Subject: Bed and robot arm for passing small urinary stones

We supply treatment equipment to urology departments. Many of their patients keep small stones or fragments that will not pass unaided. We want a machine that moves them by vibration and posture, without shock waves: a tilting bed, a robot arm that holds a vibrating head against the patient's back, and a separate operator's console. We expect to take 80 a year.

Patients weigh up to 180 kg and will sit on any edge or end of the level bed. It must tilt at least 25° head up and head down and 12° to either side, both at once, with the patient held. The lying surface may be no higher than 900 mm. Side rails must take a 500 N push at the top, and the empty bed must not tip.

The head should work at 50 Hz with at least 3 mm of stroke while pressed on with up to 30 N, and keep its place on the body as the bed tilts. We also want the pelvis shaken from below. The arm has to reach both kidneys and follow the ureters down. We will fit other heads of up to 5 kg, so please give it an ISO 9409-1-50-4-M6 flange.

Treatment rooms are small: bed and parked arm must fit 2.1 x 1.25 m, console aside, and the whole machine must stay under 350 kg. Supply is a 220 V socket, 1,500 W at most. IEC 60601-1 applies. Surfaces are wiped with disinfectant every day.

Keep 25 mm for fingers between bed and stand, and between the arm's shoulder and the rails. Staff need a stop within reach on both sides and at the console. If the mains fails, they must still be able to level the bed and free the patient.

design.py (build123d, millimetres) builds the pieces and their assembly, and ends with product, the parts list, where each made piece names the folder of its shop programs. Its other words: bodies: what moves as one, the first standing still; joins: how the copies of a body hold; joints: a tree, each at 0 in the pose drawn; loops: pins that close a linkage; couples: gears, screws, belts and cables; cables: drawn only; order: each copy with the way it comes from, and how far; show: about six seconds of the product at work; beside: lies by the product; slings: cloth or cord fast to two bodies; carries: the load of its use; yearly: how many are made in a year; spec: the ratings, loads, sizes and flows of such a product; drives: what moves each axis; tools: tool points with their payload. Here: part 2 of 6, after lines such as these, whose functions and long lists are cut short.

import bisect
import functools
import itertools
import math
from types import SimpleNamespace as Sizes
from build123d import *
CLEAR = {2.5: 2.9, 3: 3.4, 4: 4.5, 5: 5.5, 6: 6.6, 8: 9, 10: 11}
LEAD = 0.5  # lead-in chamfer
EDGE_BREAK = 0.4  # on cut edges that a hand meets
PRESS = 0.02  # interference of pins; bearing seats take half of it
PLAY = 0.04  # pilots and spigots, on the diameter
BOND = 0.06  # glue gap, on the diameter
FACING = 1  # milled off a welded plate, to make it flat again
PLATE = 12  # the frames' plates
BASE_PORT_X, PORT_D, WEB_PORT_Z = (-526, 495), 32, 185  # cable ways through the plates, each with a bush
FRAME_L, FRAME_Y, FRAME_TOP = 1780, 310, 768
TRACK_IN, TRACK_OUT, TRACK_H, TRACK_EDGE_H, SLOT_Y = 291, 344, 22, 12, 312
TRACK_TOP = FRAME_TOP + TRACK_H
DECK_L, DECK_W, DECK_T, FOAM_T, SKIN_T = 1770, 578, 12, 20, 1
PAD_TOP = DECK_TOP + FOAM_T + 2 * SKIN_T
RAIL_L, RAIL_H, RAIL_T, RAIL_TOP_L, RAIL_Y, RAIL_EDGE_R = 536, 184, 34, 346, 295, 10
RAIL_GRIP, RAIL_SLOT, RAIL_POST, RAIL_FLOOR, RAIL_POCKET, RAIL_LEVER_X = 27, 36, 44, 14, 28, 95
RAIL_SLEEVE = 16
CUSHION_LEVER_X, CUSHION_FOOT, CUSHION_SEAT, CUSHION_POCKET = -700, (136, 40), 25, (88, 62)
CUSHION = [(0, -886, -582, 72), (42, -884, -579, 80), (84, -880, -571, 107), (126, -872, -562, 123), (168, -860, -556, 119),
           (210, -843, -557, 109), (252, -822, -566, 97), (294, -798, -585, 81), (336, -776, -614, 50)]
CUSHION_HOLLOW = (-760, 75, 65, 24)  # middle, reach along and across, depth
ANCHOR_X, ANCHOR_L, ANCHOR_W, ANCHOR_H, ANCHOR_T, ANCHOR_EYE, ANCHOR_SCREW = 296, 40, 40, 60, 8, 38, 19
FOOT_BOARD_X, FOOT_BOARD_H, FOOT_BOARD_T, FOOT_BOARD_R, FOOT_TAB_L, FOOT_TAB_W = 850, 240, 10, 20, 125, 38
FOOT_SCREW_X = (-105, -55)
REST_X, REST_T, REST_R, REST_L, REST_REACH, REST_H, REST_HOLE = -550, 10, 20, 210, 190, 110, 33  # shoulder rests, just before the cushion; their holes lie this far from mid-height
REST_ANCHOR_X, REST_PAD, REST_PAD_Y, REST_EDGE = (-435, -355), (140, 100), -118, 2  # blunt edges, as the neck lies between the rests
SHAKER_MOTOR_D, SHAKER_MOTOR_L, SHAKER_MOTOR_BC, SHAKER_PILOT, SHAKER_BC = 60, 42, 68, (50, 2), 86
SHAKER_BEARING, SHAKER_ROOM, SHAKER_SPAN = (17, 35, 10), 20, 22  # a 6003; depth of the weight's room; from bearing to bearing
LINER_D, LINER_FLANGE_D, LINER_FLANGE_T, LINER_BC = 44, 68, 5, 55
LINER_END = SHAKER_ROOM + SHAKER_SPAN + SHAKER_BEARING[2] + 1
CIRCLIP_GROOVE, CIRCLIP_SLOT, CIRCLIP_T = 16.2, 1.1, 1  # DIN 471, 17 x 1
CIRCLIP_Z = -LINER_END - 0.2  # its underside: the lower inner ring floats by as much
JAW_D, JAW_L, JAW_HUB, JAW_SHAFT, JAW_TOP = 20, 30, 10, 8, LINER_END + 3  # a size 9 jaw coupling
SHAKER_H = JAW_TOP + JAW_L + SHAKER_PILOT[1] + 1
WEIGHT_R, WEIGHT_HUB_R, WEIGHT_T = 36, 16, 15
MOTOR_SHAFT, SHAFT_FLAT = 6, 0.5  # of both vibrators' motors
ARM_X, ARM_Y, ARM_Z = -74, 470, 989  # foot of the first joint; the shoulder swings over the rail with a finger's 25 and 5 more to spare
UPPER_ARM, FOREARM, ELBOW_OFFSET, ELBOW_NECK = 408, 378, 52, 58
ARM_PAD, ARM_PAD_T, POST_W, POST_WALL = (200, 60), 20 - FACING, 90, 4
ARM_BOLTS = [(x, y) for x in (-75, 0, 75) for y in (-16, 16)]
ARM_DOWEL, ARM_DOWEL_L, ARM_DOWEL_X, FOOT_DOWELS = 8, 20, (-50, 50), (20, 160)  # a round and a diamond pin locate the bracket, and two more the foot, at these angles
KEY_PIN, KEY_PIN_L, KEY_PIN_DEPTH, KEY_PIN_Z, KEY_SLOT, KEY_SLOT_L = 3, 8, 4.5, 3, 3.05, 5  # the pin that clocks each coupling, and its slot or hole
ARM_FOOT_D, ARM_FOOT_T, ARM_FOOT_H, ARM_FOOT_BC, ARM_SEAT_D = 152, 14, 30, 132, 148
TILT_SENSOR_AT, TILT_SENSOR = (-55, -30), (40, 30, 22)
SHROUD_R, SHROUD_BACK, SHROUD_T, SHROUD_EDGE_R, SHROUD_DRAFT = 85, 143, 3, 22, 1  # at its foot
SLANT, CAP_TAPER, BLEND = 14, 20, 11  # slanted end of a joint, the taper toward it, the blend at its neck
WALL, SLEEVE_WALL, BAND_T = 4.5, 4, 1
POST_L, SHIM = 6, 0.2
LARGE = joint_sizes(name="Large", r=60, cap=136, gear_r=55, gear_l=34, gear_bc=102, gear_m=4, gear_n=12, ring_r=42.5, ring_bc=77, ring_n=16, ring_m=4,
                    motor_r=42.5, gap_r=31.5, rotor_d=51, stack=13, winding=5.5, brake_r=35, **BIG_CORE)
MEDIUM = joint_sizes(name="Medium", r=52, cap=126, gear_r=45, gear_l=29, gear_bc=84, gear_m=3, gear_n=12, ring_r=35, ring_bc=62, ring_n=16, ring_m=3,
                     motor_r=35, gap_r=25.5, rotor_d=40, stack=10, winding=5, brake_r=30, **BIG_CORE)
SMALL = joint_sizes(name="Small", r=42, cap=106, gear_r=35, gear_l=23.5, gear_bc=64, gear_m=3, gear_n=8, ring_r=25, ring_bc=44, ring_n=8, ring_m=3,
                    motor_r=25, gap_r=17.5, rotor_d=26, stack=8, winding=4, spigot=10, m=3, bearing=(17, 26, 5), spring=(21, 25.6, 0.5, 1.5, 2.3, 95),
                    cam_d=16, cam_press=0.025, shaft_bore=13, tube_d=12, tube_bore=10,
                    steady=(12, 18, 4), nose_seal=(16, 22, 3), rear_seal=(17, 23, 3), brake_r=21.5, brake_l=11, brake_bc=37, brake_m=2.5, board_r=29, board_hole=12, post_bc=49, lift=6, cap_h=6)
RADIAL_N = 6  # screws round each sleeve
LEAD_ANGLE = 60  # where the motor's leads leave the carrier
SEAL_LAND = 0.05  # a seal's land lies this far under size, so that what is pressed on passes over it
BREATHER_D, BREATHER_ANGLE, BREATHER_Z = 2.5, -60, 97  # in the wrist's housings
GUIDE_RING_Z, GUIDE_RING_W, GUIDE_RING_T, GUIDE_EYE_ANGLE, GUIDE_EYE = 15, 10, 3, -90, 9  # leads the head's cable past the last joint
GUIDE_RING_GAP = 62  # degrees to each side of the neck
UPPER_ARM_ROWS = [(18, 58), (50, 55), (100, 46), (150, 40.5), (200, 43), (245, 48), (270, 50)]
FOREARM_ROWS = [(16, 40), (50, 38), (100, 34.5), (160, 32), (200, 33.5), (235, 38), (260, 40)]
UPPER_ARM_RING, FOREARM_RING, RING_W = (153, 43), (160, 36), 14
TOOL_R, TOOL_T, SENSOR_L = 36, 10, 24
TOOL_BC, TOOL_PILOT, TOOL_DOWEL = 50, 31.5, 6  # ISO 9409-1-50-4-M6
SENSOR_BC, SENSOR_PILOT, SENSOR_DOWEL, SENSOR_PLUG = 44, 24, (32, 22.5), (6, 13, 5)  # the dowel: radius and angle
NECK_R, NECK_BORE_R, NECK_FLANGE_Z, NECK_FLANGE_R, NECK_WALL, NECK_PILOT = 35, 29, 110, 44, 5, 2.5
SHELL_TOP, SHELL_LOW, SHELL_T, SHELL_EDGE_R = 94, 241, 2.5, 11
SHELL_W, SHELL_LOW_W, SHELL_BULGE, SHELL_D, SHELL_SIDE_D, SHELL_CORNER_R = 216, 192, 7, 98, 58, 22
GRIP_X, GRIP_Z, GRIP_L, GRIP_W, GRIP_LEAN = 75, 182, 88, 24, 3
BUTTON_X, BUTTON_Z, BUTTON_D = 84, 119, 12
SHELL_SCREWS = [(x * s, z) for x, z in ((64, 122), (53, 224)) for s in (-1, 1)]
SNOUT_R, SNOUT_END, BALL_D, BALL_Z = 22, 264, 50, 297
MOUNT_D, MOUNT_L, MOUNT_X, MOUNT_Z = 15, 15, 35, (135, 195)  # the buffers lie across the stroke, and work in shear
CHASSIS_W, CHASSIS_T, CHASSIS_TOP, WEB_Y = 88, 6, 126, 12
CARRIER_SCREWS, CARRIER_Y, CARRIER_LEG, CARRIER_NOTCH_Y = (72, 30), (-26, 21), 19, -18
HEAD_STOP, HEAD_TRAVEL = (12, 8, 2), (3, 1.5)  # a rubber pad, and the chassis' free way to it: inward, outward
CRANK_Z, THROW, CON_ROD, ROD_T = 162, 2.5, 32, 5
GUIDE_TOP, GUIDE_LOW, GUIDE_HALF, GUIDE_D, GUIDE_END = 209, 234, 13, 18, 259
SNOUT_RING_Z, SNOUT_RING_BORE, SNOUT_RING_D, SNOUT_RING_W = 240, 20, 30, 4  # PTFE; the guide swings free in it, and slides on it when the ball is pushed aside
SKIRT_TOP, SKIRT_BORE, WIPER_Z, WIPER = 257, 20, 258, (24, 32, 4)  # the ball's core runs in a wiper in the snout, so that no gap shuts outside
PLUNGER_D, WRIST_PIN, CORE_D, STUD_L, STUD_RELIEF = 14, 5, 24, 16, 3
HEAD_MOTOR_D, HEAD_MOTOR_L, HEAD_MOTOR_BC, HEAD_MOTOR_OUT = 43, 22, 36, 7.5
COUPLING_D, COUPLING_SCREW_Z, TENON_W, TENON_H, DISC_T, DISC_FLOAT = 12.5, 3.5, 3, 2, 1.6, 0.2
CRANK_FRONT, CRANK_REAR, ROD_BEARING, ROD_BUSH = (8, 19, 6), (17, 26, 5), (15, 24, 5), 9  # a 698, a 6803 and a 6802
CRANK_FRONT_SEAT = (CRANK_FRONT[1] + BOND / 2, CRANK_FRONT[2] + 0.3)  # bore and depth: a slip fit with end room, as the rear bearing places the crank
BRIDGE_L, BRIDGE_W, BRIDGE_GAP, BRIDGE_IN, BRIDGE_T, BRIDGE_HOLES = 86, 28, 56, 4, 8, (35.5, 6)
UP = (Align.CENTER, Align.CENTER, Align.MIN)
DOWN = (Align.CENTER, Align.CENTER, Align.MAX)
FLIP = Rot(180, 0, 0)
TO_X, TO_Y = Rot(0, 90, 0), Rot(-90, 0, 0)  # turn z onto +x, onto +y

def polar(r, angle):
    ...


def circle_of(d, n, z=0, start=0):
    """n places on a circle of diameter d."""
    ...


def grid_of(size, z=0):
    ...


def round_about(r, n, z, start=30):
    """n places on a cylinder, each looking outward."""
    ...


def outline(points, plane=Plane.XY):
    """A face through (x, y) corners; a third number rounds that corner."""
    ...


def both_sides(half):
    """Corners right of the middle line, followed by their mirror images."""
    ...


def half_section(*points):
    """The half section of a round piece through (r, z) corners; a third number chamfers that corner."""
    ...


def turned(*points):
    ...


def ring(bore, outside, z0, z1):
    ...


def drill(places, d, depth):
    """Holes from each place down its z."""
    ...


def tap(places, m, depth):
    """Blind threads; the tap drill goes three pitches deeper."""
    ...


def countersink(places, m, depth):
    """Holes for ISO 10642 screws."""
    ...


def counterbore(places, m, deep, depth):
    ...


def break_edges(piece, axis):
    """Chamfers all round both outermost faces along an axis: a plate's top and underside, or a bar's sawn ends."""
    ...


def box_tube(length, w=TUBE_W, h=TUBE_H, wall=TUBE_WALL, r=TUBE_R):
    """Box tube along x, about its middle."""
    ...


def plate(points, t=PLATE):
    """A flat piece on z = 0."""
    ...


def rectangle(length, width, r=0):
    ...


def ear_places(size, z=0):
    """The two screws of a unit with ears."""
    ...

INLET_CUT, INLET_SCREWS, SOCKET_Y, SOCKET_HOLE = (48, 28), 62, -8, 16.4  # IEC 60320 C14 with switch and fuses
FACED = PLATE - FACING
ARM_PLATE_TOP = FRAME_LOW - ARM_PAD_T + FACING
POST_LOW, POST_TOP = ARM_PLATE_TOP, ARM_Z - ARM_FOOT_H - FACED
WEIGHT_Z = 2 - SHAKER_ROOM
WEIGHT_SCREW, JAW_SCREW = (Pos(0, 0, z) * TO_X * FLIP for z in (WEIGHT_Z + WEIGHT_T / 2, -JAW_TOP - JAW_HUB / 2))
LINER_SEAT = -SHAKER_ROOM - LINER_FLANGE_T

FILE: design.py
def make_vibrator_housing():
    """Hangs under the plate: the weight's room, the bore of the bearings' liner, then the coupling's room, which pilots the motor."""
    bore, pilot, top, low = LINER_D / 2, (SHAKER_PILOT[0] + PLAY) / 2, SHAKER_BC / 2 + 5, SHAKER_MOTOR_BC / 2 + 5
    with BuildPart() as piece:
        revolve(half_section((WEIGHT_R + 2, 0, LEAD), (top, 0, LEAD), (top, LINER_SEAT - 5, LEAD), (low, LINER_SEAT - 5), (low, -SHAKER_H, LEAD), (pilot, -SHAKER_H, LEAD), (pilot, -LINER_END),
                             (bore, -LINER_END), (bore, LINER_SEAT, LEAD), (WEIGHT_R + 2, LINER_SEAT)), Axis.Z)
        drill([WEIGHT_SCREW * Pos(0, 0, top)], 8, top - WEIGHT_R)  # ways of the weight's and the coupling's set screws
        drill([JAW_SCREW * Pos(0, 0, low)], 8, low - bore)
        tap(circle_of(SHAKER_BC, 4, 0, 45), 4, 12)
        tap(circle_of(LINER_BC, 4, LINER_SEAT), 4, 13)
        tap([p * FLIP for p in circle_of(SHAKER_MOTOR_BC, 4, -SHAKER_H, 45)], 4, 13)
    return piece.part


def make_bearing_liner():
    """The load turns with the weight, so both outer rings sit N7 in steel, which keeps its grip when warm; the bearings have C3 clearance."""
    _, outside, w = SHAKER_BEARING
    seat, r, upper = (outside - PRESS) / 2, (LINER_D - PLAY / 2) / 2, -SHAKER_ROOM
    with BuildPart() as piece:
        revolve(half_section((seat, upper, LEAD), (LINER_FLANGE_D / 2, upper, LEAD), (LINER_FLANGE_D / 2, LINER_SEAT), (r, LINER_SEAT), (r, -LINER_END, LEAD), (seat, -LINER_END, LEAD),
                             (seat, upper - SHAKER_SPAN), (seat - 2, upper - SHAKER_SPAN), (seat - 2, upper - w), (seat, upper - w)), Axis.Z)
        countersink(circle_of(LINER_BC, 4, upper), 4, LINER_FLANGE_T)
    return piece.part


def make_vibrator_shaft():
    """Its collar lies on the upper bearing and under the weight. It slides through the lower bearing to a circlip, and ends in a stub with a flat for the coupling."""
    d, _, w = SHAKER_BEARING
    seat, slip, stub, groove = (d + PRESS / 2) / 2, (d - PLAY / 2) / 2, (JAW_SHAFT - PLAY / 2) / 2, CIRCLIP_GROOVE / 2
    step, end = 0.5 - JAW_TOP, -JAW_TOP - JAW_HUB
    with BuildPart() as piece:
        revolve(half_section((0, end), (stub, end, LEAD), (stub, step), (slip, step, LEAD), (slip, CIRCLIP_Z), (groove, CIRCLIP_Z), (groove, CIRCLIP_Z + CIRCLIP_SLOT), (slip, CIRCLIP_Z + CIRCLIP_SLOT),
                             (slip, -SHAKER_ROOM - w - 1), (seat, -SHAKER_ROOM - w), (seat, -SHAKER_ROOM), (d / 2 + 2, -SHAKER_ROOM), (d / 2 + 2, WEIGHT_Z), (slip, WEIGHT_Z),
                             (slip, WEIGHT_Z + WEIGHT_T, LEAD), (0, WEIGHT_Z + WEIGHT_T)), Axis.Z)
        with Locations((-JAW_SHAFT / 2, 0, end)):
            Box(2 * SHAFT_FLAT, JAW_SHAFT, JAW_HUB - 1, align=UP, mode=Mode.SUBTRACT)
    return piece.part


def make_vibrator_weight():
    with BuildPart() as piece:
        with BuildSketch():
            Circle(WEIGHT_R)
            Rectangle(2 * WEIGHT_R, 2 * WEIGHT_R, align=(Align.MIN, Align.CENTER), mode=Mode.INTERSECT)
            Circle(WEIGHT_HUB_R)
        extrude(amount=WEIGHT_T)
        drill([Pos(0, 0, WEIGHT_T)], SHAKER_BEARING[0], WEIGHT_T)
        drill([Pos(-WEIGHT_HUB_R, 0, WEIGHT_T / 2) * TO_X * FLIP], 4, WEIGHT_HUB_R)
    return piece.part


RAIL_SLOT_EDGE_R = 6
RAIL_LEAN = (RAIL_L - RAIL_TOP_L) / 2 / RAIL_H


def rail_edge(inset, y):
    """x of a line that runs inset inside the rail's slanted end."""
    return RAIL_L / 2 - y * RAIL_LEAN - inset * math.hypot(1, RAIL_LEAN)


def rail_outline(below=0):
    """With below, the slanted ends run on past the sole."""
    return both_sides([(rail_edge(0, -below), -below, 0 if below else 24), (RAIL_TOP_L / 2, RAIL_H, 52)])


def rail_slot(side):
    top, low, end, inner = RAIL_H - RAIL_GRIP, RAIL_H - RAIL_GRIP - RAIL_SLOT, 28, RAIL_GRIP + 36
    corners = [(RAIL_POST / 2, top, 17), (RAIL_POST / 2, low, 17), (rail_edge(inner, low), low, 12), (rail_edge(inner, end), end, 19), (rail_edge(RAIL_GRIP, end), end, 11), (rail_edge(RAIL_GRIP, top), top, 30)]
    return [(side * x, y, r) for x, y, r in corners]


def rail_pocket(side):
    top, inner = RAIL_H - RAIL_GRIP - RAIL_SLOT - 10, RAIL_GRIP + 46
    return [(side * x, y, 7) for x, y in ((RAIL_POST / 2 + 7, RAIL_FLOOR), (rail_edge(inner, RAIL_FLOOR), RAIL_FLOOR), (rail_edge(inner, top), top), (RAIL_POST / 2 + 7, top))]


def make_side_rail():
    """Lies on its flat outer face; y is up. Top and ends are rounded; the sole is square, and stands on the track with its whole width."""
    with BuildPart() as piece:
        extrude(outline(rail_outline(RAIL_EDGE_R + 2)), RAIL_T)
        fillet(piece.edges().group_by(Axis.Z)[0] + piece.edges().group_by(Axis.Z)[-1], RAIL_EDGE_R)
        extrude(outline(rail_outline()), RAIL_T, mode=Mode.INTERSECT)
        for side in (-1, 1):
            extrude(outline(rail_slot(side)), RAIL_T, mode=Mode.SUBTRACT)
        faces = piece.faces().filter_by(Plane.XY)
        fillet([e for f in faces for w in f.inner_wires() for e in w.edges()], RAIL_SLOT_EDGE_R)
        for side in (-1, 1):
            extrude(outline(rail_pocket(side), Plane.XY.offset(RAIL_T)), -RAIL_POCKET, mode=Mode.SUBTRACT)
        drill([Pos(s * RAIL_LEVER_X, 0, RAIL_T - SLOT_Y + RAIL_Y) * TO_Y * FLIP for s in (-1, 1)], RAIL_SLEEVE, RAIL_FLOOR + 1)
    return piece.part


RAIL_STRIP = (110, 20, 5)


def make_rail_strip():
    """The lever clamps it on a steel sleeve, and it holds the pocket's floor down."""
    with BuildPart() as piece:
        add(plate(rectangle(*RAIL_STRIP[:2], 3), RAIL_STRIP[2]))
        drill([Pos(0, 0, RAIL_STRIP[2])], CLEAR[8], RAIL_STRIP[2])
    return piece.part


def cushion_section(y, back, front, high):
    at, along, across, depth = CUSHION_HOLLOW
    lean, edge = 0.3 * high, min(22, 0.4 * high)
    a, b = back + 0.5 * lean, front - lean
    crown = [(a + edge + (b - a - 2 * edge) * k / 6, high) for k in range(7)]
    crown = [(x, z - depth * math.exp(-((x - at) / along) ** 2 - (y / across) ** 2)) for x, z in crown]
    points = [(back, 0), (back + 0.18 * lean, 0.38 * high), (a - 0.1 * lean, high - edge), (a + 0.25 * edge, high - 0.3 * edge), *crown,
              (b - 0.2 * edge, high - 0.28 * edge), (b + 0.2 * lean, high - edge), (front - 0.36 * lean, 0.38 * high), (front, 0)]
    top = Edge.make_spline([Vector(x, y, z) for x, z in points], parameters=[0, 2, 4, 5, 6, 8, 10, 12, 14, 16, 18, 19, 20, 22, 24])
    return Face(Wire([top, Edge.make_line(top @ 1, top @ 0)]))


def cushion_body():
    with BuildPart() as body:
        rows = [(-y, *rest) for y, *rest in reversed(CUSHION[1:])] + CUSHION
        loft([cushion_section(*row) for row in rows])
    return body.part


def cushion_pocket(side):
    w, reach, end = *CUSHION_POCKET, CUSHION[-1][0]
    with BuildPart() as pocket:
        loft([outline(rectangle(w + more, 2 * reach + more, 8), Plane.XY.offset(z)) for z, more in ((CUSHION_SEAT, 0), (140, 10))], ruled=True)
    return Pos(CUSHION_LEVER_X, side * end) * pocket.part


def make_cushion():
    with BuildPart() as piece:
        add(cushion_body())
        for side in (-1, 1):
            add(cushion_pocket(side), mode=Mode.SUBTRACT)
            drill([Pos(CUSHION_LEVER_X, side * SLOT_Y, CUSHION_SEAT)], 22, CUSHION_SEAT)
    return piece.part


def make_cushion_foot():
    """Stands on the track; its boss rises through the foam to the lever."""
    with BuildPart() as piece:
        high = PAD_TOP - TRACK_TOP
        extrude(outline(rectangle(*CUSHION_FOOT, 4)), high)
        Cylinder(10.8, high + CUSHION_SEAT + 1, align=UP)
        drill([Pos(0, 0, high + CUSHION_SEAT + 1)], CLEAR[8], high + CUSHION_SEAT + 1)
    return piece.part


def make_belt_anchor():
    """An angle: its foot lies on the track, and the belt's knob screws into its upright leg."""
    with BuildPart() as piece:
        extrude(outline([(0, 0), (ANCHOR_W, 0), (ANCHOR_W, ANCHOR_T), (ANCHOR_T, ANCHOR_T), (ANCHOR_T, ANCHOR_H), (0, ANCHOR_H)], Plane.YZ), ANCHOR_L / 2, both=True)
        countersink([Pos(0, ANCHOR_SCREW, ANCHOR_T)], 8, ANCHOR_T)
        drill([Pos(0, ANCHOR_T, ANCHOR_EYE) * TO_Y], 8, ANCHOR_T)
    return piece.part


FOOT_BOARD_W = 2 * SLOT_Y + FOOT_TAB_W
FOOT_BOARD_GAP = FOOT_BOARD_R + FOOT_BOARD_T + 10  # the board's lower edge, over the tracks
FOOT_WINDOW = (160, 36, 195)  # hand hole: length, width, height


def make_foot_board():
    """Bent from one plate: an upright board on two tabs that lie on the tracks."""
    t, r = FOOT_BOARD_T, FOOT_BOARD_R
    with BuildPart() as piece:
        extrude(outline([(-FOOT_TAB_L, 0), (t, 0, r + t), (t, FOOT_BOARD_H), (0, FOOT_BOARD_H), (0, t, r), (-FOOT_TAB_L, t)], Plane.XZ), FOOT_BOARD_W / 2, both=True)
        extrude(outline(both_sides([(FOOT_BOARD_W / 2, -1), (FOOT_BOARD_W / 2, FOOT_BOARD_H, 50)]), Plane.YZ), FOOT_TAB_L, both=True, mode=Mode.INTERSECT)
        extrude(outline(both_sides([(FOOT_BOARD_W / 2 - FOOT_TAB_W, -1), (FOOT_BOARD_W / 2 - FOOT_TAB_W, FOOT_BOARD_GAP, 8)]), Plane.YZ), FOOT_TAB_L, both=True, mode=Mode.SUBTRACT)
        extrude(Plane.YZ * Pos(0, FOOT_WINDOW[2]) * outline(rectangle(*FOOT_WINDOW[:2], 17)), t, both=True, mode=Mode.SUBTRACT)
        board = piece.faces().sort_by(SortBy.AREA)[-2:]
        tabs = piece.faces().filter_by(Plane.XY).filter_by_position(Axis.Z, 0, t)
        bends = piece.faces().filter_by(GeomType.CYLINDER).filter_by_position(Axis.Z, 0, r + t)
        edges = [edge for face in board + tabs + bends for edge in face.edges()]
        chamfer([edge for edge in edges if edges.count(edge) == 1], EDGE_BREAK)  # the cut edges, all round
        drill([Pos(x, s * SLOT_Y, t) for x in FOOT_SCREW_X for s in (-1, 1)], CLEAR[8], t)
    return piece.part


def make_foot_pad():
    return plate(rectangle(540, 115, 25), FOAM_T)


def make_shoulder_rest():
    """Bent from one plate: a leg along the track, and a wing before the shoulder. It has holes along both edges, so that it serves the other side turned over."""
    t, r = REST_T, REST_R
    with BuildPart() as piece:
        extrude(outline([(0, -REST_REACH), (t, -REST_REACH), (t, 0, r), (REST_L, 0), (REST_L, t), (0, t, r + t)], Plane.XY.offset(-REST_H / 2)), REST_H)
        fillet(piece.edges().filter_by(Axis.X).group_by(Axis.Y)[0] + piece.edges().filter_by(Axis.Y).group_by(Axis.X)[-1], r)
        sides = piece.faces().sort_by(SortBy.AREA)[-4:]
        bends = piece.faces().filter_by(GeomType.CYLINDER).sort_by(SortBy.AREA)[-2:]
        edges = [edge for face in sides + bends for edge in face.edges()]
        chamfer([edge for edge in edges if edges.count(edge) == 1], REST_EDGE)  # the cut edges, all round
        drill([Pos(x - REST_X, t, s * REST_HOLE) * TO_Y for x in REST_ANCHOR_X for s in (-1, 1)], CLEAR[8], t)
    return piece.part


def make_shoulder_pad():
    return plate(rectangle(*REST_PAD, 20), FOAM_T)


ARM_PLATE_Y = (FRAME_Y - ARM_PAD[1] / 2 - ARM_Y, SHROUD_BACK + 4)
ARM_LAND_Y = ARM_PLATE_Y[0] + ARM_PAD[1] + 2  # to here the plate is faced for the pad
HEAD_CABLE_Y = 96
ARM_CLIPS = [Pos(x, -100, -PLATE) * FLIP for x in (-25, 0, 25, 50, 75)]
TILT_SENSOR_PLACE = Pos(*TILT_SENSOR_AT, -PLATE) * FLIP * Rot(0, 0, 90)
SHROUD_SCREWS = [(s * (SHROUD_R + 7), y) for s in (-1, 1) for y in (-25, 20, 80)]
SHROUD_LAP = 6


def make_arm_plate():
    with BuildPart() as piece:
        extrude(outline(both_sides([(ARM_PAD[0] / 2, ARM_PLATE_Y[0], 6), (ARM_PAD[0] / 2, ARM_PLATE_Y[1], 50)])), -PLATE)
        break_edges(piece, Axis.Z)
        with Locations((0, ARM_LAND_Y, -FACING)):
            Box(2 * ARM_PAD[0], 2 * ARM_PAD[1], FACING, align=(Align.CENTER, Align.MAX, Align.MIN), mode=Mode.SUBTRACT)
        drill([Pos(x, y + FRAME_Y - ARM_Y) for x, y in ARM_BOLTS], CLEAR[8], PLATE)
        drill([Pos(x, FRAME_Y - ARM_Y) for x in ARM_DOWEL_X], ARM_DOWEL + PLAY, PLATE)
        drill([Location()], SOCKET_HOLE, PLATE)
        drill([Pos(0, HEAD_CABLE_Y)], PORT_D, PLATE)  # way of the cables to head and buttons
        drill(ARM_CLIPS, 3, PLATE)
        drill([Pos(x, y) for x, y in SHROUD_SCREWS] + [TILT_SENSOR_PLACE * p for p in ear_places(TILT_SENSOR)], 4, PLATE)
    return piece.part


def make_arm_post():
    return box_tube(POST_TOP - POST_LOW, POST_W, POST_W, POST_WALL, 8)


FOOT_TURN = Rot(0, 0, 45)


def foot_dowel_places(z):
    return [Pos(*polar(ARM_FOOT_BC / 2, angle), z) for angle in FOOT_DOWELS]


def make_arm_seat():
    """Its holes lie off the post's flats, clear of the seam."""
    with BuildPart() as piece:
        Cylinder(ARM_SEAT_D / 2, FACED, align=UP)
        drill([Pos(0, 0, FACED)], 50, FACED)
        drill(circle_of(ARM_FOOT_BC, 4, FACED, 0), 8, FACED)
        drill(foot_dowel_places(FACED), ARM_DOWEL - PRESS, FACED)
    return piece.part


SHROUD_H = ARM_Z + 1 - ARM_PLATE_TOP
# on its back: the head cable's gland, a stop button, the release button down in its guard, and the main switch
SHROUD_PORT, SHROUD_STOP, SHROUD_RELEASE, SHROUD_SWITCH = (Pos(x, SHROUD_BACK) * Rot(SHROUD_DRAFT, 0, 0) * Pos(0, 0, SHROUD_H - down) * TO_Y
                                                           for x, down in ((-20, 70), (20, 45), (20, 150), (-20, 220)))
GUARD_BORE, GUARD_D, GUARD_H = 22, 29, 10


def shroud_body(inset):
    r = SHROUD_R - inset
    with BuildPart() as body:
        extrude(outline(both_sides([(r, -r, r - 0.5), (r, SHROUD_BACK - inset, 48 - inset)])), SHROUD_H - inset, dir=(0, 0, 1), taper=SHROUD_DRAFT)
        fillet(body.edges().group_by(Axis.Z)[-1], SHROUD_EDGE_R - inset)
    return body.part


def shroud_half(keep):
    """The shroud parts across the arm's axis, so that it comes off with the arm in place."""
    with BuildPart() as piece:
        add(shroud_body(0))
        extrude(outline(rectangle(2 * SHROUD_R + 28, 124, 5), Plane((0, 28, 0))), SHROUD_T)  # feet
        add(shroud_body(SHROUD_T), mode=Mode.SUBTRACT)
        drill([Pos(x, y, SHROUD_T) for x, y in SHROUD_SCREWS], CLEAR[4], SHROUD_T)
        drill([Pos(0, 0, SHROUD_H)], 2 * LARGE.neck_r + 2, SHROUD_T + 3)
        split(bisect_by=Plane.XZ, keep=keep)
    return piece.part


def make_shroud_front():
    return shroud_half(Keep.TOP)


def make_arm_shroud():
    """The back half. A tongue inside each side wall keeps the front half flush."""
    with BuildPart() as piece:
        add(shroud_body(SHROUD_T - 1))
        add(shroud_body(SHROUD_T + 2), mode=Mode.SUBTRACT)
        with Locations((0, 0, 10)):
            Box(2 * SHROUD_R, 2 * SHROUD_LAP, POST_TOP - POST_LOW - 15, align=UP, mode=Mode.INTERSECT)
        add(split(shroud_body(0) - shroud_body(SHROUD_T + 0.3), Plane.XZ, Keep.TOP, mode=Mode.PRIVATE), mode=Mode.SUBTRACT)
        add(shroud_half(Keep.BOTTOM))
        add(SHROUD_RELEASE * turned((GUARD_BORE / 2, -1), (GUARD_D / 2, -1), (GUARD_D / 2, GUARD_H, 1), (GUARD_BORE / 2, GUARD_H, 1)))
        drill([SHROUD_PORT], 12.2, SHROUD_T + 1)
        drill([SHROUD_STOP, SHROUD_RELEASE, SHROUD_SWITCH], 16.2, SHROUD_T + 1)
    return piece.part


# ======== Arm ========
def neck_of(j):
    """The shoulder of a joint's neck, looking outward."""
    return Pos(j.neck, 0, j.h) * TO_X


def cap_of(j):
    return Pos(0, 0, j.cap) * Rot(0, -SLANT, 0)


def tee(r, neck_r, h, blend):
    """A barrel along z with a neck along x, blended, and longer than any piece cut from it."""
    with BuildPart() as body:
        with Locations((0, 0, h)):
            Cylinder(r, 4 * r, rotation=(0, 0, 180))
            Cylinder(neck_r, 2 * r, rotation=(0, 90, 0), align=UP)
        fillet([e for e in body.edges() if e.geom_type == GeomType.BSPLINE], blend)
    return body.part


def taper(j, inset=0, stock=0):
    """The cone to which a housing narrows at its slanted end."""
    lean, r = math.tan(math.radians(CAP_TAPER)), j.r - 4 - inset
    return cap_of(j) * turned((0, stock), (r - stock * lean, stock), (r + 200 * lean, -200), (0, -200))


def housing_skin(j, stock=0):
    with BuildPart() as skin:
        add(tee(j.r, j.neck_r, j.h, BLEND))
        add(taper(j, stock=stock), mode=Mode.INTERSECT)
        split(bisect_by=Plane.XY.offset(j.front - stock), keep=Keep.TOP)
        split(bisect_by=Plane.YZ.offset(j.neck + stock), keep=Keep.BOTTOM)
    return skin.part


def housing_room(j, stock=0, past=1):
    """The cored room: barrel and neck, less the flange that the drive is screwed to. With stock, as it is cast."""
    flange_r = j.gear_bc / 2 + j.gear_m + 1
    with BuildPart() as room:
        with Locations((0, 0, j.seat)):
            Cylinder(j.r - WALL, j.cap, align=UP, rotation=(0, 0, 180))
        add(taper(j, WALL + 1.5, stock=-4), mode=Mode.INTERSECT)
        with Locations(cap_of(j) * Pos(0, 0, -5)):
            Cylinder(j.r - 10, 5 + past, align=UP, rotation=(0, 0, 180))
        with Locations(Pos(0, 0, j.h) * TO_X):
            Cylinder(j.throat_r, j.neck + j.spigot + past, align=UP)
        with Locations((0, 0, j.seat)):
            Cylinder(max(flange_r, j.r - WALL + 1), 10, align=UP, mode=Mode.SUBTRACT, rotation=(0, 0, 180))
            if stock:
                Cylinder(j.gear_r - 0.2, stock, align=DOWN, mode=Mode.SUBTRACT, rotation=(0, 0, 180))
        with Locations((0, 0, j.front - past)):
            Cylinder(j.gear_r - stock, j.seat - stock - j.front + past, align=UP, rotation=(0, 0, 180))
            Cylinder(j.motor_r + 3.5 - stock, j.seat + 11 - j.front + past, align=UP, rotation=(0, 0, 180))
    return room.part


def spigot(j):
    """The male half of every coupling in the arm, standing on its shoulder."""
    r, end = j.spigot_r - PLAY / 2, j.spigot - 0.3
    return turned((j.throat_r, -1), (r, -1), (r, end, LEAD), (j.throat_r, end))


def spigot_holes(j):
    return round_about(j.spigot_r, RADIAL_N, j.spigot / 2)


def sleeve_holes(j):
    return round_about(j.sleeve_r, RADIAL_N, j.spigot / 2)


def key_place(j):
    return Pos(j.spigot_r, 0, KEY_PIN_Z) * TO_X


def key_hole(j, shoulder):
    drill([shoulder * key_place(j)], KEY_PIN - PRESS, KEY_PIN_DEPTH)


def key_slot(j, sleeve):
    """Open at the sleeve's end: it takes the spigot's pin, so that a coupling goes together one way only."""
    slot = outline(rectangle(2 * KEY_SLOT_L, KEY_SLOT, KEY_PIN / 2))
    extrude(sleeve * Pos(j.spigot_r - 1, 0) * TO_X * slot, SLEEVE_WALL + 2, mode=Mode.SUBTRACT)


def gear_holes(j, z):
    return circle_of(j.gear_bc, j.gear_n, z, 180 / j.gear_n)


def gear_dowel(j, z):
    """One dowel clocks reducer, bearing plate and carrier to the housing."""
    return Pos(-j.gear_bc / 2, 0, z)


def housing(j):
    with BuildPart() as piece:
        add(housing_skin(j))
        add(neck_of(j) * spigot(j))
        add(housing_room(j), mode=Mode.SUBTRACT)
        bore = j.gear_r + PLAY / 2  # pilots reducer, bearing plate and carrier
        revolve(half_section((0, j.front), (bore + 1, j.front), (bore, j.front + 1), (bore, j.seat), (0, j.seat)), Axis.Z, mode=Mode.SUBTRACT)
        drill([cap_of(j)], 2 * (j.r - 8), 3)  # the cap's seat
        drill([p * FLIP for p in gear_holes(j, j.seat)], j.gear_m, 10)
        drill([gear_dowel(j, j.seat) * FLIP], KEY_SLOT, 4)
        drill([neck_of(j) * p for p in spigot_holes(j)], j.m, 9)
        key_hole(j, neck_of(j))
        if j is SMALL:
            drill(round_about(j.r, 1, BREATHER_Z, BREATHER_ANGLE), BREATHER_D, 9)
    return piece.part


def cap_posts(j, z):
    return circle_of(j.post_bc, 3, z)


def cap_screw_z(j, post):
    """Where the head of a cap screw bears: higher on the cap's long side."""
    return j.post1 + (8 if post.position.X > 0 else 2)


def cap(j):
    """The grey cap, square to its own rim."""
    r, top, to_cap = j.r - 4, j.cap_h, cap_of(j).inverse()
    with BuildPart() as piece:
        revolve(half_section((0, top - 1.5), (r - top + 0.2, top - 1.5), (r - top + 0.2, top), (r - top + 1.4, top), (r, 1.2), (r, 0), (r - 4.3, 0), (r - 4.3, -2.2, LEAD),
                             (r - 6.3, -2.2), (r - 6.3, top - 3.5), (0, top - 3.5)), Axis.Z)
        for post in cap_posts(j, j.post1):
            with Locations(to_cap * post):
                boss = Cylinder(4.6, 40, align=UP, mode=Mode.PRIVATE)
            add(split(boss, Plane.XY.offset(top - 2), Keep.BOTTOM, mode=Mode.PRIVATE))
            counterbore([to_cap * post * Pos(0, 0, 40)], 3, 40 + j.post1 - cap_screw_z(j, post), 41)
    return piece.part


def cap_disc(j):
    """The white disc that hides the cap's screws."""
    with BuildPart() as piece:
        Cylinder(j.r - 4 - j.cap_h, 2, align=UP)
    return piece.part


def band(j):
    """The rubber band over a coupling's screws."""
    return ring(2 * j.sleeve_r, 2 * j.neck_r, 0, j.front - 1)


def seal_of(j):
    """The PTFE ring that keeps dirt out between output flange and housing: its groove's diameter, width and middle."""
    return 2 * j.gear_r - 4.9, 2.2, j.gear0 - 2.4


def nose_seal_z(j):
    return j.gear0 + 1.5 - j.nose_seal[2]


def output_flange(j):
    bore, wide, z = seal_of(j)
    rim, tube, pilot, seal = j.gear_r - 0.3, (j.tube_d + BOND) / 2, j.ring_bc / 2 - 4 - PLAY / 2, j.nose_seal[1] / 2
    with BuildPart() as piece:
        revolve(half_section((j.spigot_r, 0, LEAD), (j.sleeve_r, 0), (j.sleeve_r, j.front - 1), (rim, j.front - 1), (rim, z - wide / 2), (bore / 2, z - wide / 2), (bore / 2, z + wide / 2),
                             (rim, z + wide / 2), (rim, j.gear0), (pilot, j.gear0), (pilot, j.gear0 + 1.5, LEAD), (seal, j.gear0 + 1.5, LEAD), (seal, nose_seal_z(j)), (tube, nose_seal_z(j), LEAD),
                             (tube, j.spigot + 1), (j.tube_bore / 2, j.spigot + 1), (j.tube_bore / 2, j.spigot, LEAD), (j.spigot_r, j.spigot)), Axis.Z)
        drill(circle_of(j.ring_bc, j.ring_n, j.gear0), CLEAR[j.ring_m], 9)
        countersink(sleeve_holes(j), j.m, SLEEVE_WALL + 1)
        key_slot(j, Location())
    return piece.part


def cable_tube(j):
    """Turns with the output and shields the wires from the rotor. Its far end slides into a bearing in the encoder's reader, and carries the output's ring."""
    r, bore, end = j.tube_d / 2, j.tube_bore / 2, (j.steady[0] - BOND / 2) / 2
    return turned((bore, j.spigot + 1, 0.3), (r, j.spigot + 1, 0.3), (r, j.brake1 + 1), (end, j.brake1 + 2), (end, j.tube1, 0.3), (bore, j.tube1, 0.3))


def spring_seat_z(j):
    """The floor of the front bearing's bore: a shim lies on it."""
    return j.carrier0 - j.bearing[2] - j.spring[3] - SHIM


def rear_seal_z(j):
    return spring_seat_z(j) - 1.5


def bearing_plate(j):
    """The front bearing slides in it."""
    hub, z, seal, floor = j.bearing[1] / 2 + 3, spring_seat_z(j), j.rear_seal[1] / 2, rear_seal_z(j)
    nose, bore = floor - j.rear_seal[2], (j.bearing[1] + PLAY / 2) / 2
    with BuildPart() as piece:
        revolve(half_section((seal - 1, floor), (seal, floor), (seal, nose, LEAD), (hub, nose, LEAD), (hub, j.gear1), (j.gear_r, j.gear1, LEAD), (j.gear_r, j.carrier0, LEAD),
                             (bore, j.carrier0, LEAD), (bore, z), (seal - 1, z)), Axis.Z)
        drill(gear_holes(j, j.carrier0), CLEAR[j.gear_m], 4)
        drill([gear_dowel(j, j.carrier0)], KEY_SLOT, 4)
    return piece.part


def lead_hole(j, z):
    return Pos(*polar(j.motor_r - 1.5, LEAD_ANGLE), z)


def brake_holes(j, z):
    return circle_of(j.brake_bc, 3, z, 30)


def motor_carrier(j):
    d, outside, w = j.bearing
    r, seat, hub, end = j.motor_r + 3, j.motor_r + BOND / 2, outside / 2 + 2.5, j.wall0 + w + 1.5
    tight = (outside - PRESS / 2) / 2
    with BuildPart() as piece:
        revolve(half_section((seat, j.carrier0, LEAD), (j.gear_r, j.carrier0, LEAD), (j.gear_r, j.seat, LEAD), (r, j.seat), (r, j.wall1, LEAD), (hub, j.wall1), (hub, end, 0.3),
                             (outside / 2 - 2, end), (outside / 2 - 2, j.wall0 + w), (tight, j.wall0 + w), (tight, j.wall0, LEAD),
                             (j.motor_r - 1, j.wall0), (j.motor_r - 1, j.stack1), (seat, j.stack1)), Axis.Z)
        drill(gear_holes(j, j.seat), CLEAR[j.gear_m], 4)
        drill([gear_dowel(j, j.seat)], KEY_PIN - PRESS, 4)
        drill(brake_holes(j, j.wall1), j.brake_m, 6)
        drill([lead_hole(j, j.wall1)], 4, j.wall1 - j.stack1)
    return piece.part


def rotor_shaft(j):
    """From the front: seal, wave generator, seal, bearing, rotor against its shoulder, bearing, brake hub, and a smaller seat on which the encoder's ring is glued."""
    d, _, w = j.bearing
    cam, seat, rotor, bore = (j.cam_d + j.cam_press) / 2, (d + PRESS / 2) / 2, (j.rotor_d - BOND) / 2, j.shaft_bore / 2
    z0, z1, neck, nose, land = nose_seal_z(j) + 0.6, j.brake1 + 1.6, d / 2 + 1.4, (j.cam_d - SEAL_LAND) / 2, (d - SEAL_LAND) / 2
    return turned((bore, z0, 0.3), (nose, z0, LEAD), (nose, j.gear0 + 2), (cam, j.gear0 + 3), (cam, j.gear0 + 11), (land, j.gear0 + 11),
                  (land, j.carrier0 - w - 1), (seat, j.carrier0 - w), (seat, j.carrier0),
                  (neck, j.carrier0), (neck, j.stack0), (rotor, j.stack0, LEAD), (rotor, j.stack1), (rotor + 1.5, j.stack1), (rotor + 1.5, j.stack1 + 2), (neck, j.stack1 + 2),
                  (neck, j.wall0), (seat, j.wall0), (seat, j.wall0 + w + 1.5), (cam, j.wall0 + w + 2), (cam, j.brake1 - 2.6), (nose, j.brake1 - 1.6), (nose, z1, LEAD), (bore, z1, 0.3))


UPPER_ARM_L = UPPER_ARM - LARGE.neck - MEDIUM.neck
FOREARM_L, FOREARM_TWIST = FOREARM - ELBOW_NECK - SMALL.neck, 180

def link_skin(rows, length, first, last, inset=0):
    with BuildPart() as skin:
        with BuildSketch(Plane.XZ):
            with BuildLine():
                waist = Spline([(r - inset, z) for z, r in rows], tangents=((0, 1), (0, 1)))
                Polyline(waist @ 1, (last.neck_r - inset, length), (0, length), (0, 0), (first.neck_r - inset, 0), waist @ 0)
            make_face()
        revolve(axis=Axis.Z)
    return skin.part


def link_ring(z, r):
    return turned((r - 6, z - RING_W / 2), (r, z - RING_W / 2, 1.5), (r, z + RING_W / 2, 1.5), (r - 6, z + RING_W / 2))


def link_room(rows, length, first, last, stock=0, past=1):
    with BuildPart() as room:
        add(link_skin(rows, length, first, last, WALL))
        for j, end in ((first, Location()), (last, Pos(0, 0, length) * FLIP)):
            r = j.spigot_r - 2.5
            add(end * turned((r, -1), (j.r, -1), (j.r, j.front + 14), (r, j.front + 4)), mode=Mode.SUBTRACT)
            with Locations(end * Pos(0, 0, -past)):
                Cylinder(r, past + 5, align=UP)
    return room.part


def clip_place(collar):
    """The cable clip on the back of a link's ring."""
    return Rot(0, 0, -90) * Pos(collar[1], 0, collar[0]) * TO_X


def far_sleeve(length, twist):
    return Pos(0, 0, length) * FLIP * Rot(0, 0, twist)


def link(rows, length, first, last, collar, twist=0):
    """A waisted tube with a raised ring, and a sleeve at each end; twist lies between their key slots."""
    with BuildPart() as piece:
        add(link_skin(rows, length, first, last))
        add(link_ring(*collar))
        add(link_room(rows, length, first, last), mode=Mode.SUBTRACT)
        for j, end in ((first, Location()), (last, far_sleeve(length, twist))):
            add(end * turned((0, 0), (j.spigot_r + LEAD, 0), (j.spigot_r, LEAD), (j.spigot_r, j.spigot), (0, j.spigot)), mode=Mode.SUBTRACT)
            add(end * turned((j.sleeve_r, 0), (j.r, 0), (j.r, j.front + 1), (j.sleeve_r - 1, j.front + 1), (j.sleeve_r - 1, j.front - 1), (j.sleeve_r, j.front - 1)), mode=Mode.SUBTRACT)
            countersink([end * p for p in sleeve_holes(j)], j.m, SLEEVE_WALL + 1)
            key_slot(j, end)
        drill([clip_place(collar)], 3, 9)
    return piece.part


def make_upper_arm():
    return link(UPPER_ARM_ROWS, UPPER_ARM_L, LARGE, MEDIUM, UPPER_ARM_RING)


def make_forearm():
    return link(FOREARM_ROWS, FOREARM_L, SMALL, SMALL, FOREARM_RING, FOREARM_TWIST)


ELBOW_OUTLET = Pos(ELBOW_NECK, 0, -ELBOW_OFFSET) * TO_X


def elbow_dome(inset=0, top=0):
    """The closed back of the elbow."""
    r, low = MEDIUM.neck_r - inset, -ELBOW_OFFSET - 50 + inset
    with BuildPart() as dome:
        crowned = outline(both_sides([(0, low - 2, 220 - inset), (r, low + 3, 24 - inset), (r, top)]), Plane.XZ)
        revolve(split(crowned, Plane.YZ, mode=Mode.PRIVATE), Axis.Z)
    return Rot(0, 0, 180) * dome.part


def elbow_skin(stock=0):
    with BuildPart() as skin:
        add(elbow_dome(top=stock))
        with Locations(Pos(0, 0, -ELBOW_OFFSET) * TO_X):
            Cylinder(SMALL.neck_r, ELBOW_NECK + stock, align=UP)
    return skin.part


def elbow_room(past=1):
    with BuildPart() as room:
        add(elbow_dome(WALL, top=-6))
        with Locations((0, 0, -7)):
            Cylinder(MEDIUM.throat_r, 7 + MEDIUM.spigot + past, align=UP)
        with Locations(Pos(0, 0, -ELBOW_OFFSET) * TO_X):
            Cylinder(SMALL.neck_r - WALL, ELBOW_NECK - 6, align=UP)
            Cylinder(SMALL.throat_r, ELBOW_NECK + SMALL.spigot + past, align=UP)
    return room.part


def make_elbow():
    with BuildPart() as piece:
        add(elbow_skin())
        add([spigot(MEDIUM), ELBOW_OUTLET * spigot(SMALL)])
        add(elbow_room(), mode=Mode.SUBTRACT)
        drill(spigot_holes(MEDIUM), MEDIUM.m, 9)
        drill([ELBOW_OUTLET * p for p in spigot_holes(SMALL)], SMALL.m, 9)
        key_hole(MEDIUM, Location())
        key_hole(SMALL, ELBOW_OUTLET)
    return piece.part


def make_arm_foot():
    j = LARGE
    with BuildPart() as piece:
        revolve(half_section((j.throat_r, -ARM_FOOT_H), (ARM_FOOT_D / 2, -ARM_FOOT_H, LEAD), (ARM_FOOT_D / 2, ARM_FOOT_T - ARM_FOOT_H, LEAD), (j.neck_r, ARM_FOOT_T - ARM_FOOT_H),
                             (j.neck_r, 0), (j.throat_r, 0)), Axis.Z)
        add(spigot(j))
        drill(circle_of(ARM_FOOT_BC, 4, ARM_FOOT_T - ARM_FOOT_H, 45), CLEAR[8], ARM_FOOT_T)
        drill([FOOT_TURN.inverse() * p for p in foot_dowel_places(ARM_FOOT_T - ARM_FOOT_H)], ARM_DOWEL + PLAY, ARM_FOOT_T)
        drill(spigot_holes(j), j.m, 9)
        key_hole(j, Location())
    return piece.part


GUIDE_EYE_AT = polar(SMALL.r + GUIDE_RING_T + GUIDE_EYE / 2, GUIDE_EYE_ANGLE)


def make_cable_guide():
    """A band round the last housing, open at the neck; the cable slides in its eye as the head turns."""
    with BuildPart() as piece:
        with BuildSketch():
            Circle(SMALL.r + GUIDE_RING_T)
            with Locations(GUIDE_EYE_AT):
                Circle(GUIDE_EYE / 2 + GUIDE_RING_T)
                Circle(GUIDE_EYE / 2, mode=Mode.SUBTRACT)
            Circle(SMALL.r + BOND / 2, mode=Mode.SUBTRACT)
            add(outline([(0, 0), polar(3 * SMALL.r, -GUIDE_RING_GAP), polar(3 * SMALL.r, GUIDE_RING_GAP)]), mode=Mode.SUBTRACT)
        extrude(amount=GUIDE_RING_W)
    return piece.part


def make_large_housing():
    return housing(LARGE)


def make_medium_housing():
    return housing(MEDIUM)


def make_small_housing():
    return housing(SMALL)


def make_large_cap():
    return cap(LARGE)


def make_medium_cap():
    return cap(MEDIUM)


def make_small_cap():
    return cap(SMALL)


def make_large_cap_disc():
    return cap_disc(LARGE)


def make_medium_cap_disc():
    return cap_disc(MEDIUM)


def make_small_cap_disc():
    return cap_disc(SMALL)


def make_large_band():
    return band(LARGE)


def make_medium_band():
    return band(MEDIUM)


def make_small_band():
    return band(SMALL)


def make_large_output_flange():
    return output_flange(LARGE)


def make_medium_output_flange():
    return output_flange(MEDIUM)


def make_small_output_flange():
    return output_flange(SMALL)


def make_large_cable_tube():
    return cable_tube(LARGE)


def make_medium_cable_tube():
    return cable_tube(MEDIUM)


def make_small_cable_tube():
    return cable_tube(SMALL)


def make_large_bearing_plate():
    return bearing_plate(LARGE)


def make_medium_bearing_plate():
    return bearing_plate(MEDIUM)


def make_small_bearing_plate():
    return bearing_plate(SMALL)


def make_large_motor_carrier():
    return motor_carrier(LARGE)


def make_medium_motor_carrier():
    return motor_carrier(MEDIUM)


def make_small_motor_carrier():
    return motor_carrier(SMALL)


def make_large_rotor_shaft():
    return rotor_shaft(LARGE)


def make_medium_rotor_shaft():
    return rotor_shaft(MEDIUM)


def make_small_rotor_shaft():
    return rotor_shaft(SMALL)


# ======== Head ========
SENSOR_END = TOOL_T + SENSOR_L
SHELL_MID = (SHELL_TOP + SHELL_LOW) / 2
SHELL_LUG_Z = SHELL_TOP + 6
HEAD_PLUG = Pos(-55, 0, SHELL_TOP + 1) * FLIP


def make_tool_flange():
    """ISO 9409-1-50-4-M6."""
    j = SMALL
    r, end = j.spigot_r - PLAY / 2, 0.3 - j.spigot
    with BuildPart() as piece:
        revolve(half_section((j.throat_r - 1.5, end, LEAD), (r, end, LEAD), (r, 0), (TOOL_R, 0), (TOOL_R, TOOL_T, LEAD), (TOOL_PILOT / 2, TOOL_T, LEAD), (TOOL_PILOT / 2, TOOL_T - 6),
                             (10, TOOL_T - 6), (10, end + 3.5), (j.throat_r - 1.5, end + 3.5)), Axis.Z)
        tap(circle_of(TOOL_BC, 4, TOOL_T, 45), 6, 10)
        drill(circle_of(TOOL_BC, 1, TOOL_T), TOOL_DOWEL, 6)
        tap([FLIP * p for p in spigot_holes(j)], j.m, 7)
        key_hole(j, FLIP)
    return piece.part


def make_head_neck():
    top, low, pilot = SENSOR_END, NECK_FLANGE_Z + NECK_WALL, (SENSOR_PILOT - PLAY) / 2
    with BuildPart() as piece:
        revolve(half_section((8, top - NECK_PILOT), (pilot, top - NECK_PILOT, LEAD), (pilot, top),
                             (NECK_R, top, LEAD), (NECK_R, NECK_FLANGE_Z), (NECK_FLANGE_R, NECK_FLANGE_Z, LEAD), (NECK_FLANGE_R, low, LEAD), (NECK_BORE_R, low, LEAD),
                             (NECK_BORE_R, top + NECK_WALL), (8, top + NECK_WALL)), Axis.Z)
        drill(circle_of(SENSOR_BC, 4, top + NECK_WALL), CLEAR[5], NECK_WALL)
        drill([Pos(*polar(*SENSOR_DOWEL), top) * FLIP], KEY_PIN - PRESS, KEY_PIN_DEPTH)
        drill(grid_of(CARRIER_SCREWS, low), CLEAR[4], NECK_WALL)
        drill([Pos(0, NECK_R, SHELL_LUG_Z) * TO_Y], 4, 7)
    return piece.part


def grip_places():
    return [Pos(s * GRIP_X, 0, GRIP_Z) * Rot(0, -s * GRIP_LEAN, 0) for s in (-1, 1)]


@functools.cache
def shell_body(inset):
    """A barrel outline, crowned front and back, with a snout and two grip slots."""
    top, low, w, low_w = SHELL_TOP + SHELL_BULGE + inset, SHELL_LOW - SHELL_BULGE - inset, SHELL_W / 2 - inset, SHELL_LOW_W / 2 - inset
    with BuildPart() as body:
        with BuildSketch(Plane.XZ) as front:
            with BuildLine():
                ThreePointArc((-w, top), (0, top - SHELL_BULGE), (w, top))
                ThreePointArc((w, top), ((w + low_w) / 2 + 4, SHELL_MID), (low_w, low))
                ThreePointArc((low_w, low), (0, low + SHELL_BULGE), (-low_w, low))
                ThreePointArc((-low_w, low), (-(w + low_w) / 2 - 4, SHELL_MID), (-w, top))
            make_face()
            fillet(front.vertices(), SHELL_CORNER_R - inset)
        extrude(amount=SHELL_D, both=True)
        with BuildSketch():
            with BuildLine():
                side, middle, reach = SHELL_SIDE_D / 2 - inset, SHELL_D / 2 - inset, SHELL_W / 2 + 5
                for s in (-1, 1):
                    ThreePointArc((-reach, s * side), (0, s * middle), (reach, s * side))
                    Line((s * reach, -side), (s * reach, side))
            make_face()
        extrude(amount=SHELL_LOW + 10, mode=Mode.INTERSECT)
        crowns = body.faces().sort_by(SortBy.AREA)[-2:]
        fillet([e for f in crowns for e in f.edges()], SHELL_EDGE_R - inset)
        for place in grip_places():
            slots = [place * outline(rectangle(GRIP_W + 2 * more, GRIP_L + 2 * more, GRIP_W / 2 + more - 1), Plane.XZ.offset(y))
                     for y, more in ((-50, 5 + inset), (-22, inset), (22, inset), (50, 5 + inset))]
            loft(slots, ruled=True, mode=Mode.SUBTRACT)
        revolve(outline([(0, SHELL_LOW - 12), (SNOUT_R + 2 - inset, SHELL_LOW - 12), (SNOUT_R - inset, SNOUT_END - inset, 5 - inset), (0, SNOUT_END - inset)], Plane.XZ), Axis.Z)
    return body.part


def button_places():
    """On the crowned front, looking out of it."""
    reach, rise = SHELL_W / 2 + 5, (SHELL_D - SHELL_SIDE_D) / 2
    r = (reach ** 2 + rise ** 2) / (2 * rise)
    return [Pos(0, r - SHELL_D / 2, BUTTON_Z) * Rot(0, 0, s * math.degrees(math.asin(BUTTON_X / r))) * Pos(0, -r + 1, 0) * TO_Y * FLIP for s in (-1, 1)]


def head_shell(side):
    with BuildPart() as piece:
        add(shell_body(0))
        add(shell_body(SHELL_T), mode=Mode.SUBTRACT)
        posts = [Pos(x, 0, z) * TO_Y * Cylinder(5.5, SHELL_D, mode=Mode.PRIVATE) for x, z in SHELL_SCREWS]
        collar = ring(2 * NECK_R - 4, 2 * NECK_R + 12, SHELL_TOP + 1, NECK_FLANGE_Z - 4.5)  # centres the shell on the neck
        jaws = [Pos(0, s * NECK_FLANGE_R, NECK_FLANGE_Z + NECK_WALL / 2) * Box(44, 14, NECK_WALL + 10, mode=Mode.PRIVATE) for s in (-1, 1)]  # take the neck's flange between them
        seat = ring(SNOUT_RING_D - 5, 2 * SNOUT_R + 4, SNOUT_RING_Z - 3, SNOUT_END - 1)
        socket = HEAD_PLUG * Pos(0, 0, -3) * Cylinder(10, 6, mode=Mode.PRIVATE)
        add([part & shell_body(SHELL_T / 2) for part in (*posts, collar, *jaws, seat)] + [socket])
        add(ring(2 * NECK_R - 4, 2 * NECK_FLANGE_R + 0.6, NECK_FLANGE_Z - 0.15, NECK_FLANGE_Z + NECK_WALL + 0.15), mode=Mode.SUBTRACT)
        add(ring(GUIDE_D, SNOUT_RING_D + 0.2, SNOUT_RING_Z - 0.1, SNOUT_RING_Z + SNOUT_RING_W + 0.1), mode=Mode.SUBTRACT)
        drill([Pos(0, 0, NECK_FLANGE_Z)], 2 * NECK_R + 0.3, 30)
        drill([Pos(0, 0, SNOUT_END)], CORE_D + 3, SNOUT_END - SKIRT_TOP + 2 * THROW + HEAD_TRAVEL[0] + 2)
        add(ring(CORE_D, WIPER[1] - 0.2, WIPER_Z - 0.1, WIPER_Z + WIPER[2] + 0.1), mode=Mode.SUBTRACT)
        drill([HEAD_PLUG * Pos(0, 0, 3)], 12.2, 10)
        if side < 0:
            for place in button_places():
                with Locations(place):
                    Cylinder(BUTTON_D / 2 + 3.5, 3, align=DOWN)
                drill([place * Pos(0, 0, 4)], BUTTON_D + 4, 4)
                drill([place], BUTTON_D + 0.2, 5)
            drill([Pos(x, 0, z) * TO_Y for x, z in SHELL_SCREWS], 4, 9)  # heat-set inserts
        else:
            counterbore([Pos(x, SHELL_D / 2, z) * TO_Y for x, z in SHELL_SCREWS], 3, SHELL_D / 2 - 5, SHELL_D / 2 + 1)
            counterbore([Pos(0, SHELL_D / 2, SHELL_LUG_Z) * TO_Y], 4, SHELL_D / 2 - NECK_R - 4, SHELL_D / 2)
        split(bisect_by=Plane.XZ, keep=Keep.TOP if side < 0 else Keep.BOTTOM)
    return piece.part


def make_head_front_shell():
    return head_shell(-1)


def make_head_back_shell():
    return head_shell(1)


def mount_places(y):
    """The buffers' four axes, looking to the front."""
    return [Pos(s * MOUNT_X, y, z) * TO_Y * FLIP for s in (-1, 1) for z in MOUNT_Z]


CARRIER_TOP, CARRIER_FACE_Y, CARRIER_END = NECK_FLANGE_Z + NECK_WALL, WEB_Y - MOUNT_L, MOUNT_Z[1] + 8
CARRIER_NOTCH = [CRANK_Z + s * (BRIDGE_W / 2 + way + HEAD_STOP[2]) for s, way in zip((-1, 1), HEAD_TRAVEL)]


def make_head_carrier():
    """A foot on the neck's flange, and two legs that carry the buffers. Their notches straddle the crank's bridge, and stop it both ways."""
    (front, back), foot, (upper, lower) = CARRIER_Y, CARRIER_TOP + CHASSIS_T, CARRIER_NOTCH
    with BuildPart() as piece:
        side = [(front, CARRIER_TOP), (back, CARRIER_TOP), (back, foot), (CARRIER_FACE_Y, foot), (CARRIER_FACE_Y, upper), (CARRIER_NOTCH_Y, upper), (CARRIER_NOTCH_Y, lower),
                (CARRIER_FACE_Y, lower), (CARRIER_FACE_Y, CARRIER_END), (front, CARRIER_END)]
        extrude(outline(side, Plane.YZ), CHASSIS_W / 2, both=True)
        inner = CHASSIS_W / 2 - CARRIER_LEG
        extrude(outline(both_sides([(inner, foot, 10), (inner, CARRIER_END + 1)]), Plane.XZ), -front, mode=Mode.SUBTRACT)
        tap([p * FLIP for p in grid_of(CARRIER_SCREWS, CARRIER_TOP)], 4, CHASSIS_T + 1)
        counterbore(mount_places(front), 4, CARRIER_FACE_Y - front - CHASSIS_T, CARRIER_FACE_Y - front)
    return piece.part


def chassis_outline():
    """Seen along x: motor web and guide block."""
    web = WEB_Y + CHASSIS_T
    return [(WEB_Y, CHASSIS_TOP), (web, CHASSIS_TOP), (web, GUIDE_LOW), (-GUIDE_HALF, GUIDE_LOW), (-GUIDE_HALF, GUIDE_TOP), (WEB_Y, GUIDE_TOP, 4)]


CRANK = Pos(0, 0, CRANK_Z) * TO_Y  # on the motor's axis, in the middle of the rod


def bridge_holes(side, z):
    """About the crank, looking to the front: the screws on one diagonal, the dowels on the other."""
    x, y = BRIDGE_HOLES
    return [Pos(s * x, s * side * y, z) * FLIP for s in (-1, 1)]


def make_head_chassis():
    with BuildPart() as piece:
        extrude(outline(chassis_outline(), Plane.YZ), CHASSIS_W / 2, both=True)
        drill(mount_places(WEB_Y), 4, CHASSIS_T)
        drill([Pos(0, 0, GUIDE_LOW)], GUIDE_D, GUIDE_LOW - GUIDE_TOP + 6)
        drill([Pos(s * 28, 0, GUIDE_LOW) for s in (-1, 1)], 20, GUIDE_LOW - GUIDE_TOP + 6)  # lightening
        web = CRANK * Pos(0, 0, WEB_Y) * FLIP
        drill([web], CRANK_REAR[1] - 3, CHASSIS_T)
        drill([web], CRANK_REAR[1] - PRESS / 2, CRANK_REAR[2])
        drill([CRANK * p for p in bridge_holes(1, WEB_Y)], 4, CHASSIS_T)
        drill([CRANK * p for p in bridge_holes(-1, WEB_Y)], KEY_PIN - PRESS, CHASSIS_T)
        countersink([CRANK * p * FLIP for p in circle_of(HEAD_MOTOR_BC, 4, WEB_Y, 45)], 3, CHASSIS_T)
    return piece.part


def make_crank_bridge():
    """Stands over the crank on two legs, and holds its front bearing."""
    top = -BRIDGE_IN - BRIDGE_T
    with BuildPart() as piece:
        extrude(outline(rectangle(BRIDGE_L, BRIDGE_W, 3), Plane.XY.offset(top)), WEB_Y - top)
        with Locations((0, 0, WEB_Y)):
            Box(BRIDGE_GAP, BRIDGE_W, WEB_Y + BRIDGE_IN, align=DOWN, mode=Mode.SUBTRACT)
        drill([Pos(0, 0, -BRIDGE_IN)], CRANK_FRONT[1] - 3, BRIDGE_T)
        drill([Pos(0, 0, -BRIDGE_IN)], *CRANK_FRONT_SEAT)
        drill(bridge_holes(1, top), CLEAR[4], WEB_Y - top)
        drill([p * FLIP for p in bridge_holes(-1, WEB_Y)], KEY_SLOT, 6)
    return piece.part


def counterweight_outline():
    return [(-11, -12, 9), (11, -12, 9), (19, 17, 6), (0, 22, 30), (-19, 17, 6)]


COUPLING_END = HEAD_MOTOR_OUT + TENON_H  # from the motor's face
DISC_Z = WEB_Y + CHASSIS_T - COUPLING_END - DISC_FLOAT  # along the crank: the disc's face toward the hub
COUPLING_FLOOR = DISC_Z - DISC_T - DISC_FLOAT


def make_coupling():
    """The hub, about the motor's face. Its set screw bears on the shaft's flat, and the slot across its end takes the disc's tenon."""
    with BuildPart() as piece:
        add(turned((MOTOR_SHAFT / 2, 0.5), (COUPLING_D / 2, 0.5, 0.3), (COUPLING_D / 2, COUPLING_END, 0.3), (MOTOR_SHAFT / 2, COUPLING_END)))
        with Locations((0, 0, COUPLING_END)):
            Box(TENON_W, COUPLING_D + 1, TENON_H, align=DOWN, mode=Mode.SUBTRACT)
        drill([Pos(-COUPLING_D / 2, 0, COUPLING_SCREW_Z) * TO_X * FLIP], 3, COUPLING_D / 2)
    return piece.part


def make_coupling_disc():
    """A tenon on each face, square to the other: it slides in both slots, so that the motor bears torque only."""
    with BuildPart() as piece:
        with BuildSketch():
            Circle(COUPLING_D / 2)
            Rectangle(TENON_W - PLAY, COUPLING_D + 1, mode=Mode.INTERSECT)
        extrude(amount=TENON_H)
        Cylinder(COUPLING_D / 2, DISC_T, align=DOWN)
        with BuildSketch(Plane.XY.offset(-DISC_T)):
            SlotOverall(COUPLING_D - 0.5, TENON_W - PLAY)
        extrude(amount=-TENON_H)
    return piece.part


def make_eccentric():
    """A crank between two bearings. The rod's journal lies THROW toward -y; the lobe on the other side balances it, and about half of rod, plunger and ball."""
    end = WEB_Y + CRANK_REAR[2]
    with BuildPart() as piece:
        extrude(outline(counterweight_outline(), Plane.XY.offset(4)), 7)
        with Locations((0, -THROW, 4)):
            Cylinder(8.7, 1.5, align=DOWN)
            Cylinder((ROD_BEARING[0] + PRESS / 2) / 2, 4 + ROD_T / 2, align=DOWN)
        Cylinder(CRANK_FRONT[0] / 2 + 0.8, BRIDGE_IN, align=DOWN)
        Cylinder((CRANK_FRONT[0] + PRESS / 2) / 2, BRIDGE_IN + CRANK_FRONT[2], align=DOWN)
        with Locations((0, 0, WEB_Y)):
            Cylinder(CRANK_REAR[0] / 2 + 1, 1, align=DOWN)
            Cylinder((CRANK_REAR[0] + PRESS / 2) / 2, CRANK_REAR[2], align=UP)
        drill([Pos(0, 0, end)], COUPLING_D + 1, end - COUPLING_FLOOR)
        with BuildSketch(Plane.XY.offset(COUPLING_FLOOR)):
            SlotOverall(COUPLING_D + 0.5, TENON_W)
        extrude(amount=-TENON_H, mode=Mode.SUBTRACT)
    return piece.part


def make_connecting_rod():
    with BuildPart() as piece:
        with BuildSketch(Plane.XY.offset(-ROD_T / 2)) as shape:
            Circle(16.5)
            with Locations((0, -CON_ROD)):
                Circle(ROD_BUSH / 2 + 2)
            with Locations((0, -CON_ROD / 2)):
                Rectangle(7, CON_ROD)
            fillet(shape.vertices().filter_by(lambda v: abs(abs(v.X) - 3.5) < 0.01), 4)
        extrude(amount=ROD_T)
        drill([Pos(0, 0, ROD_T / 2)], ROD_BEARING[1] - PRESS / 2, ROD_T)
        drill([Pos(0, -CON_ROD, ROD_T / 2)], ROD_BUSH - PRESS, ROD_T)
    return piece.part
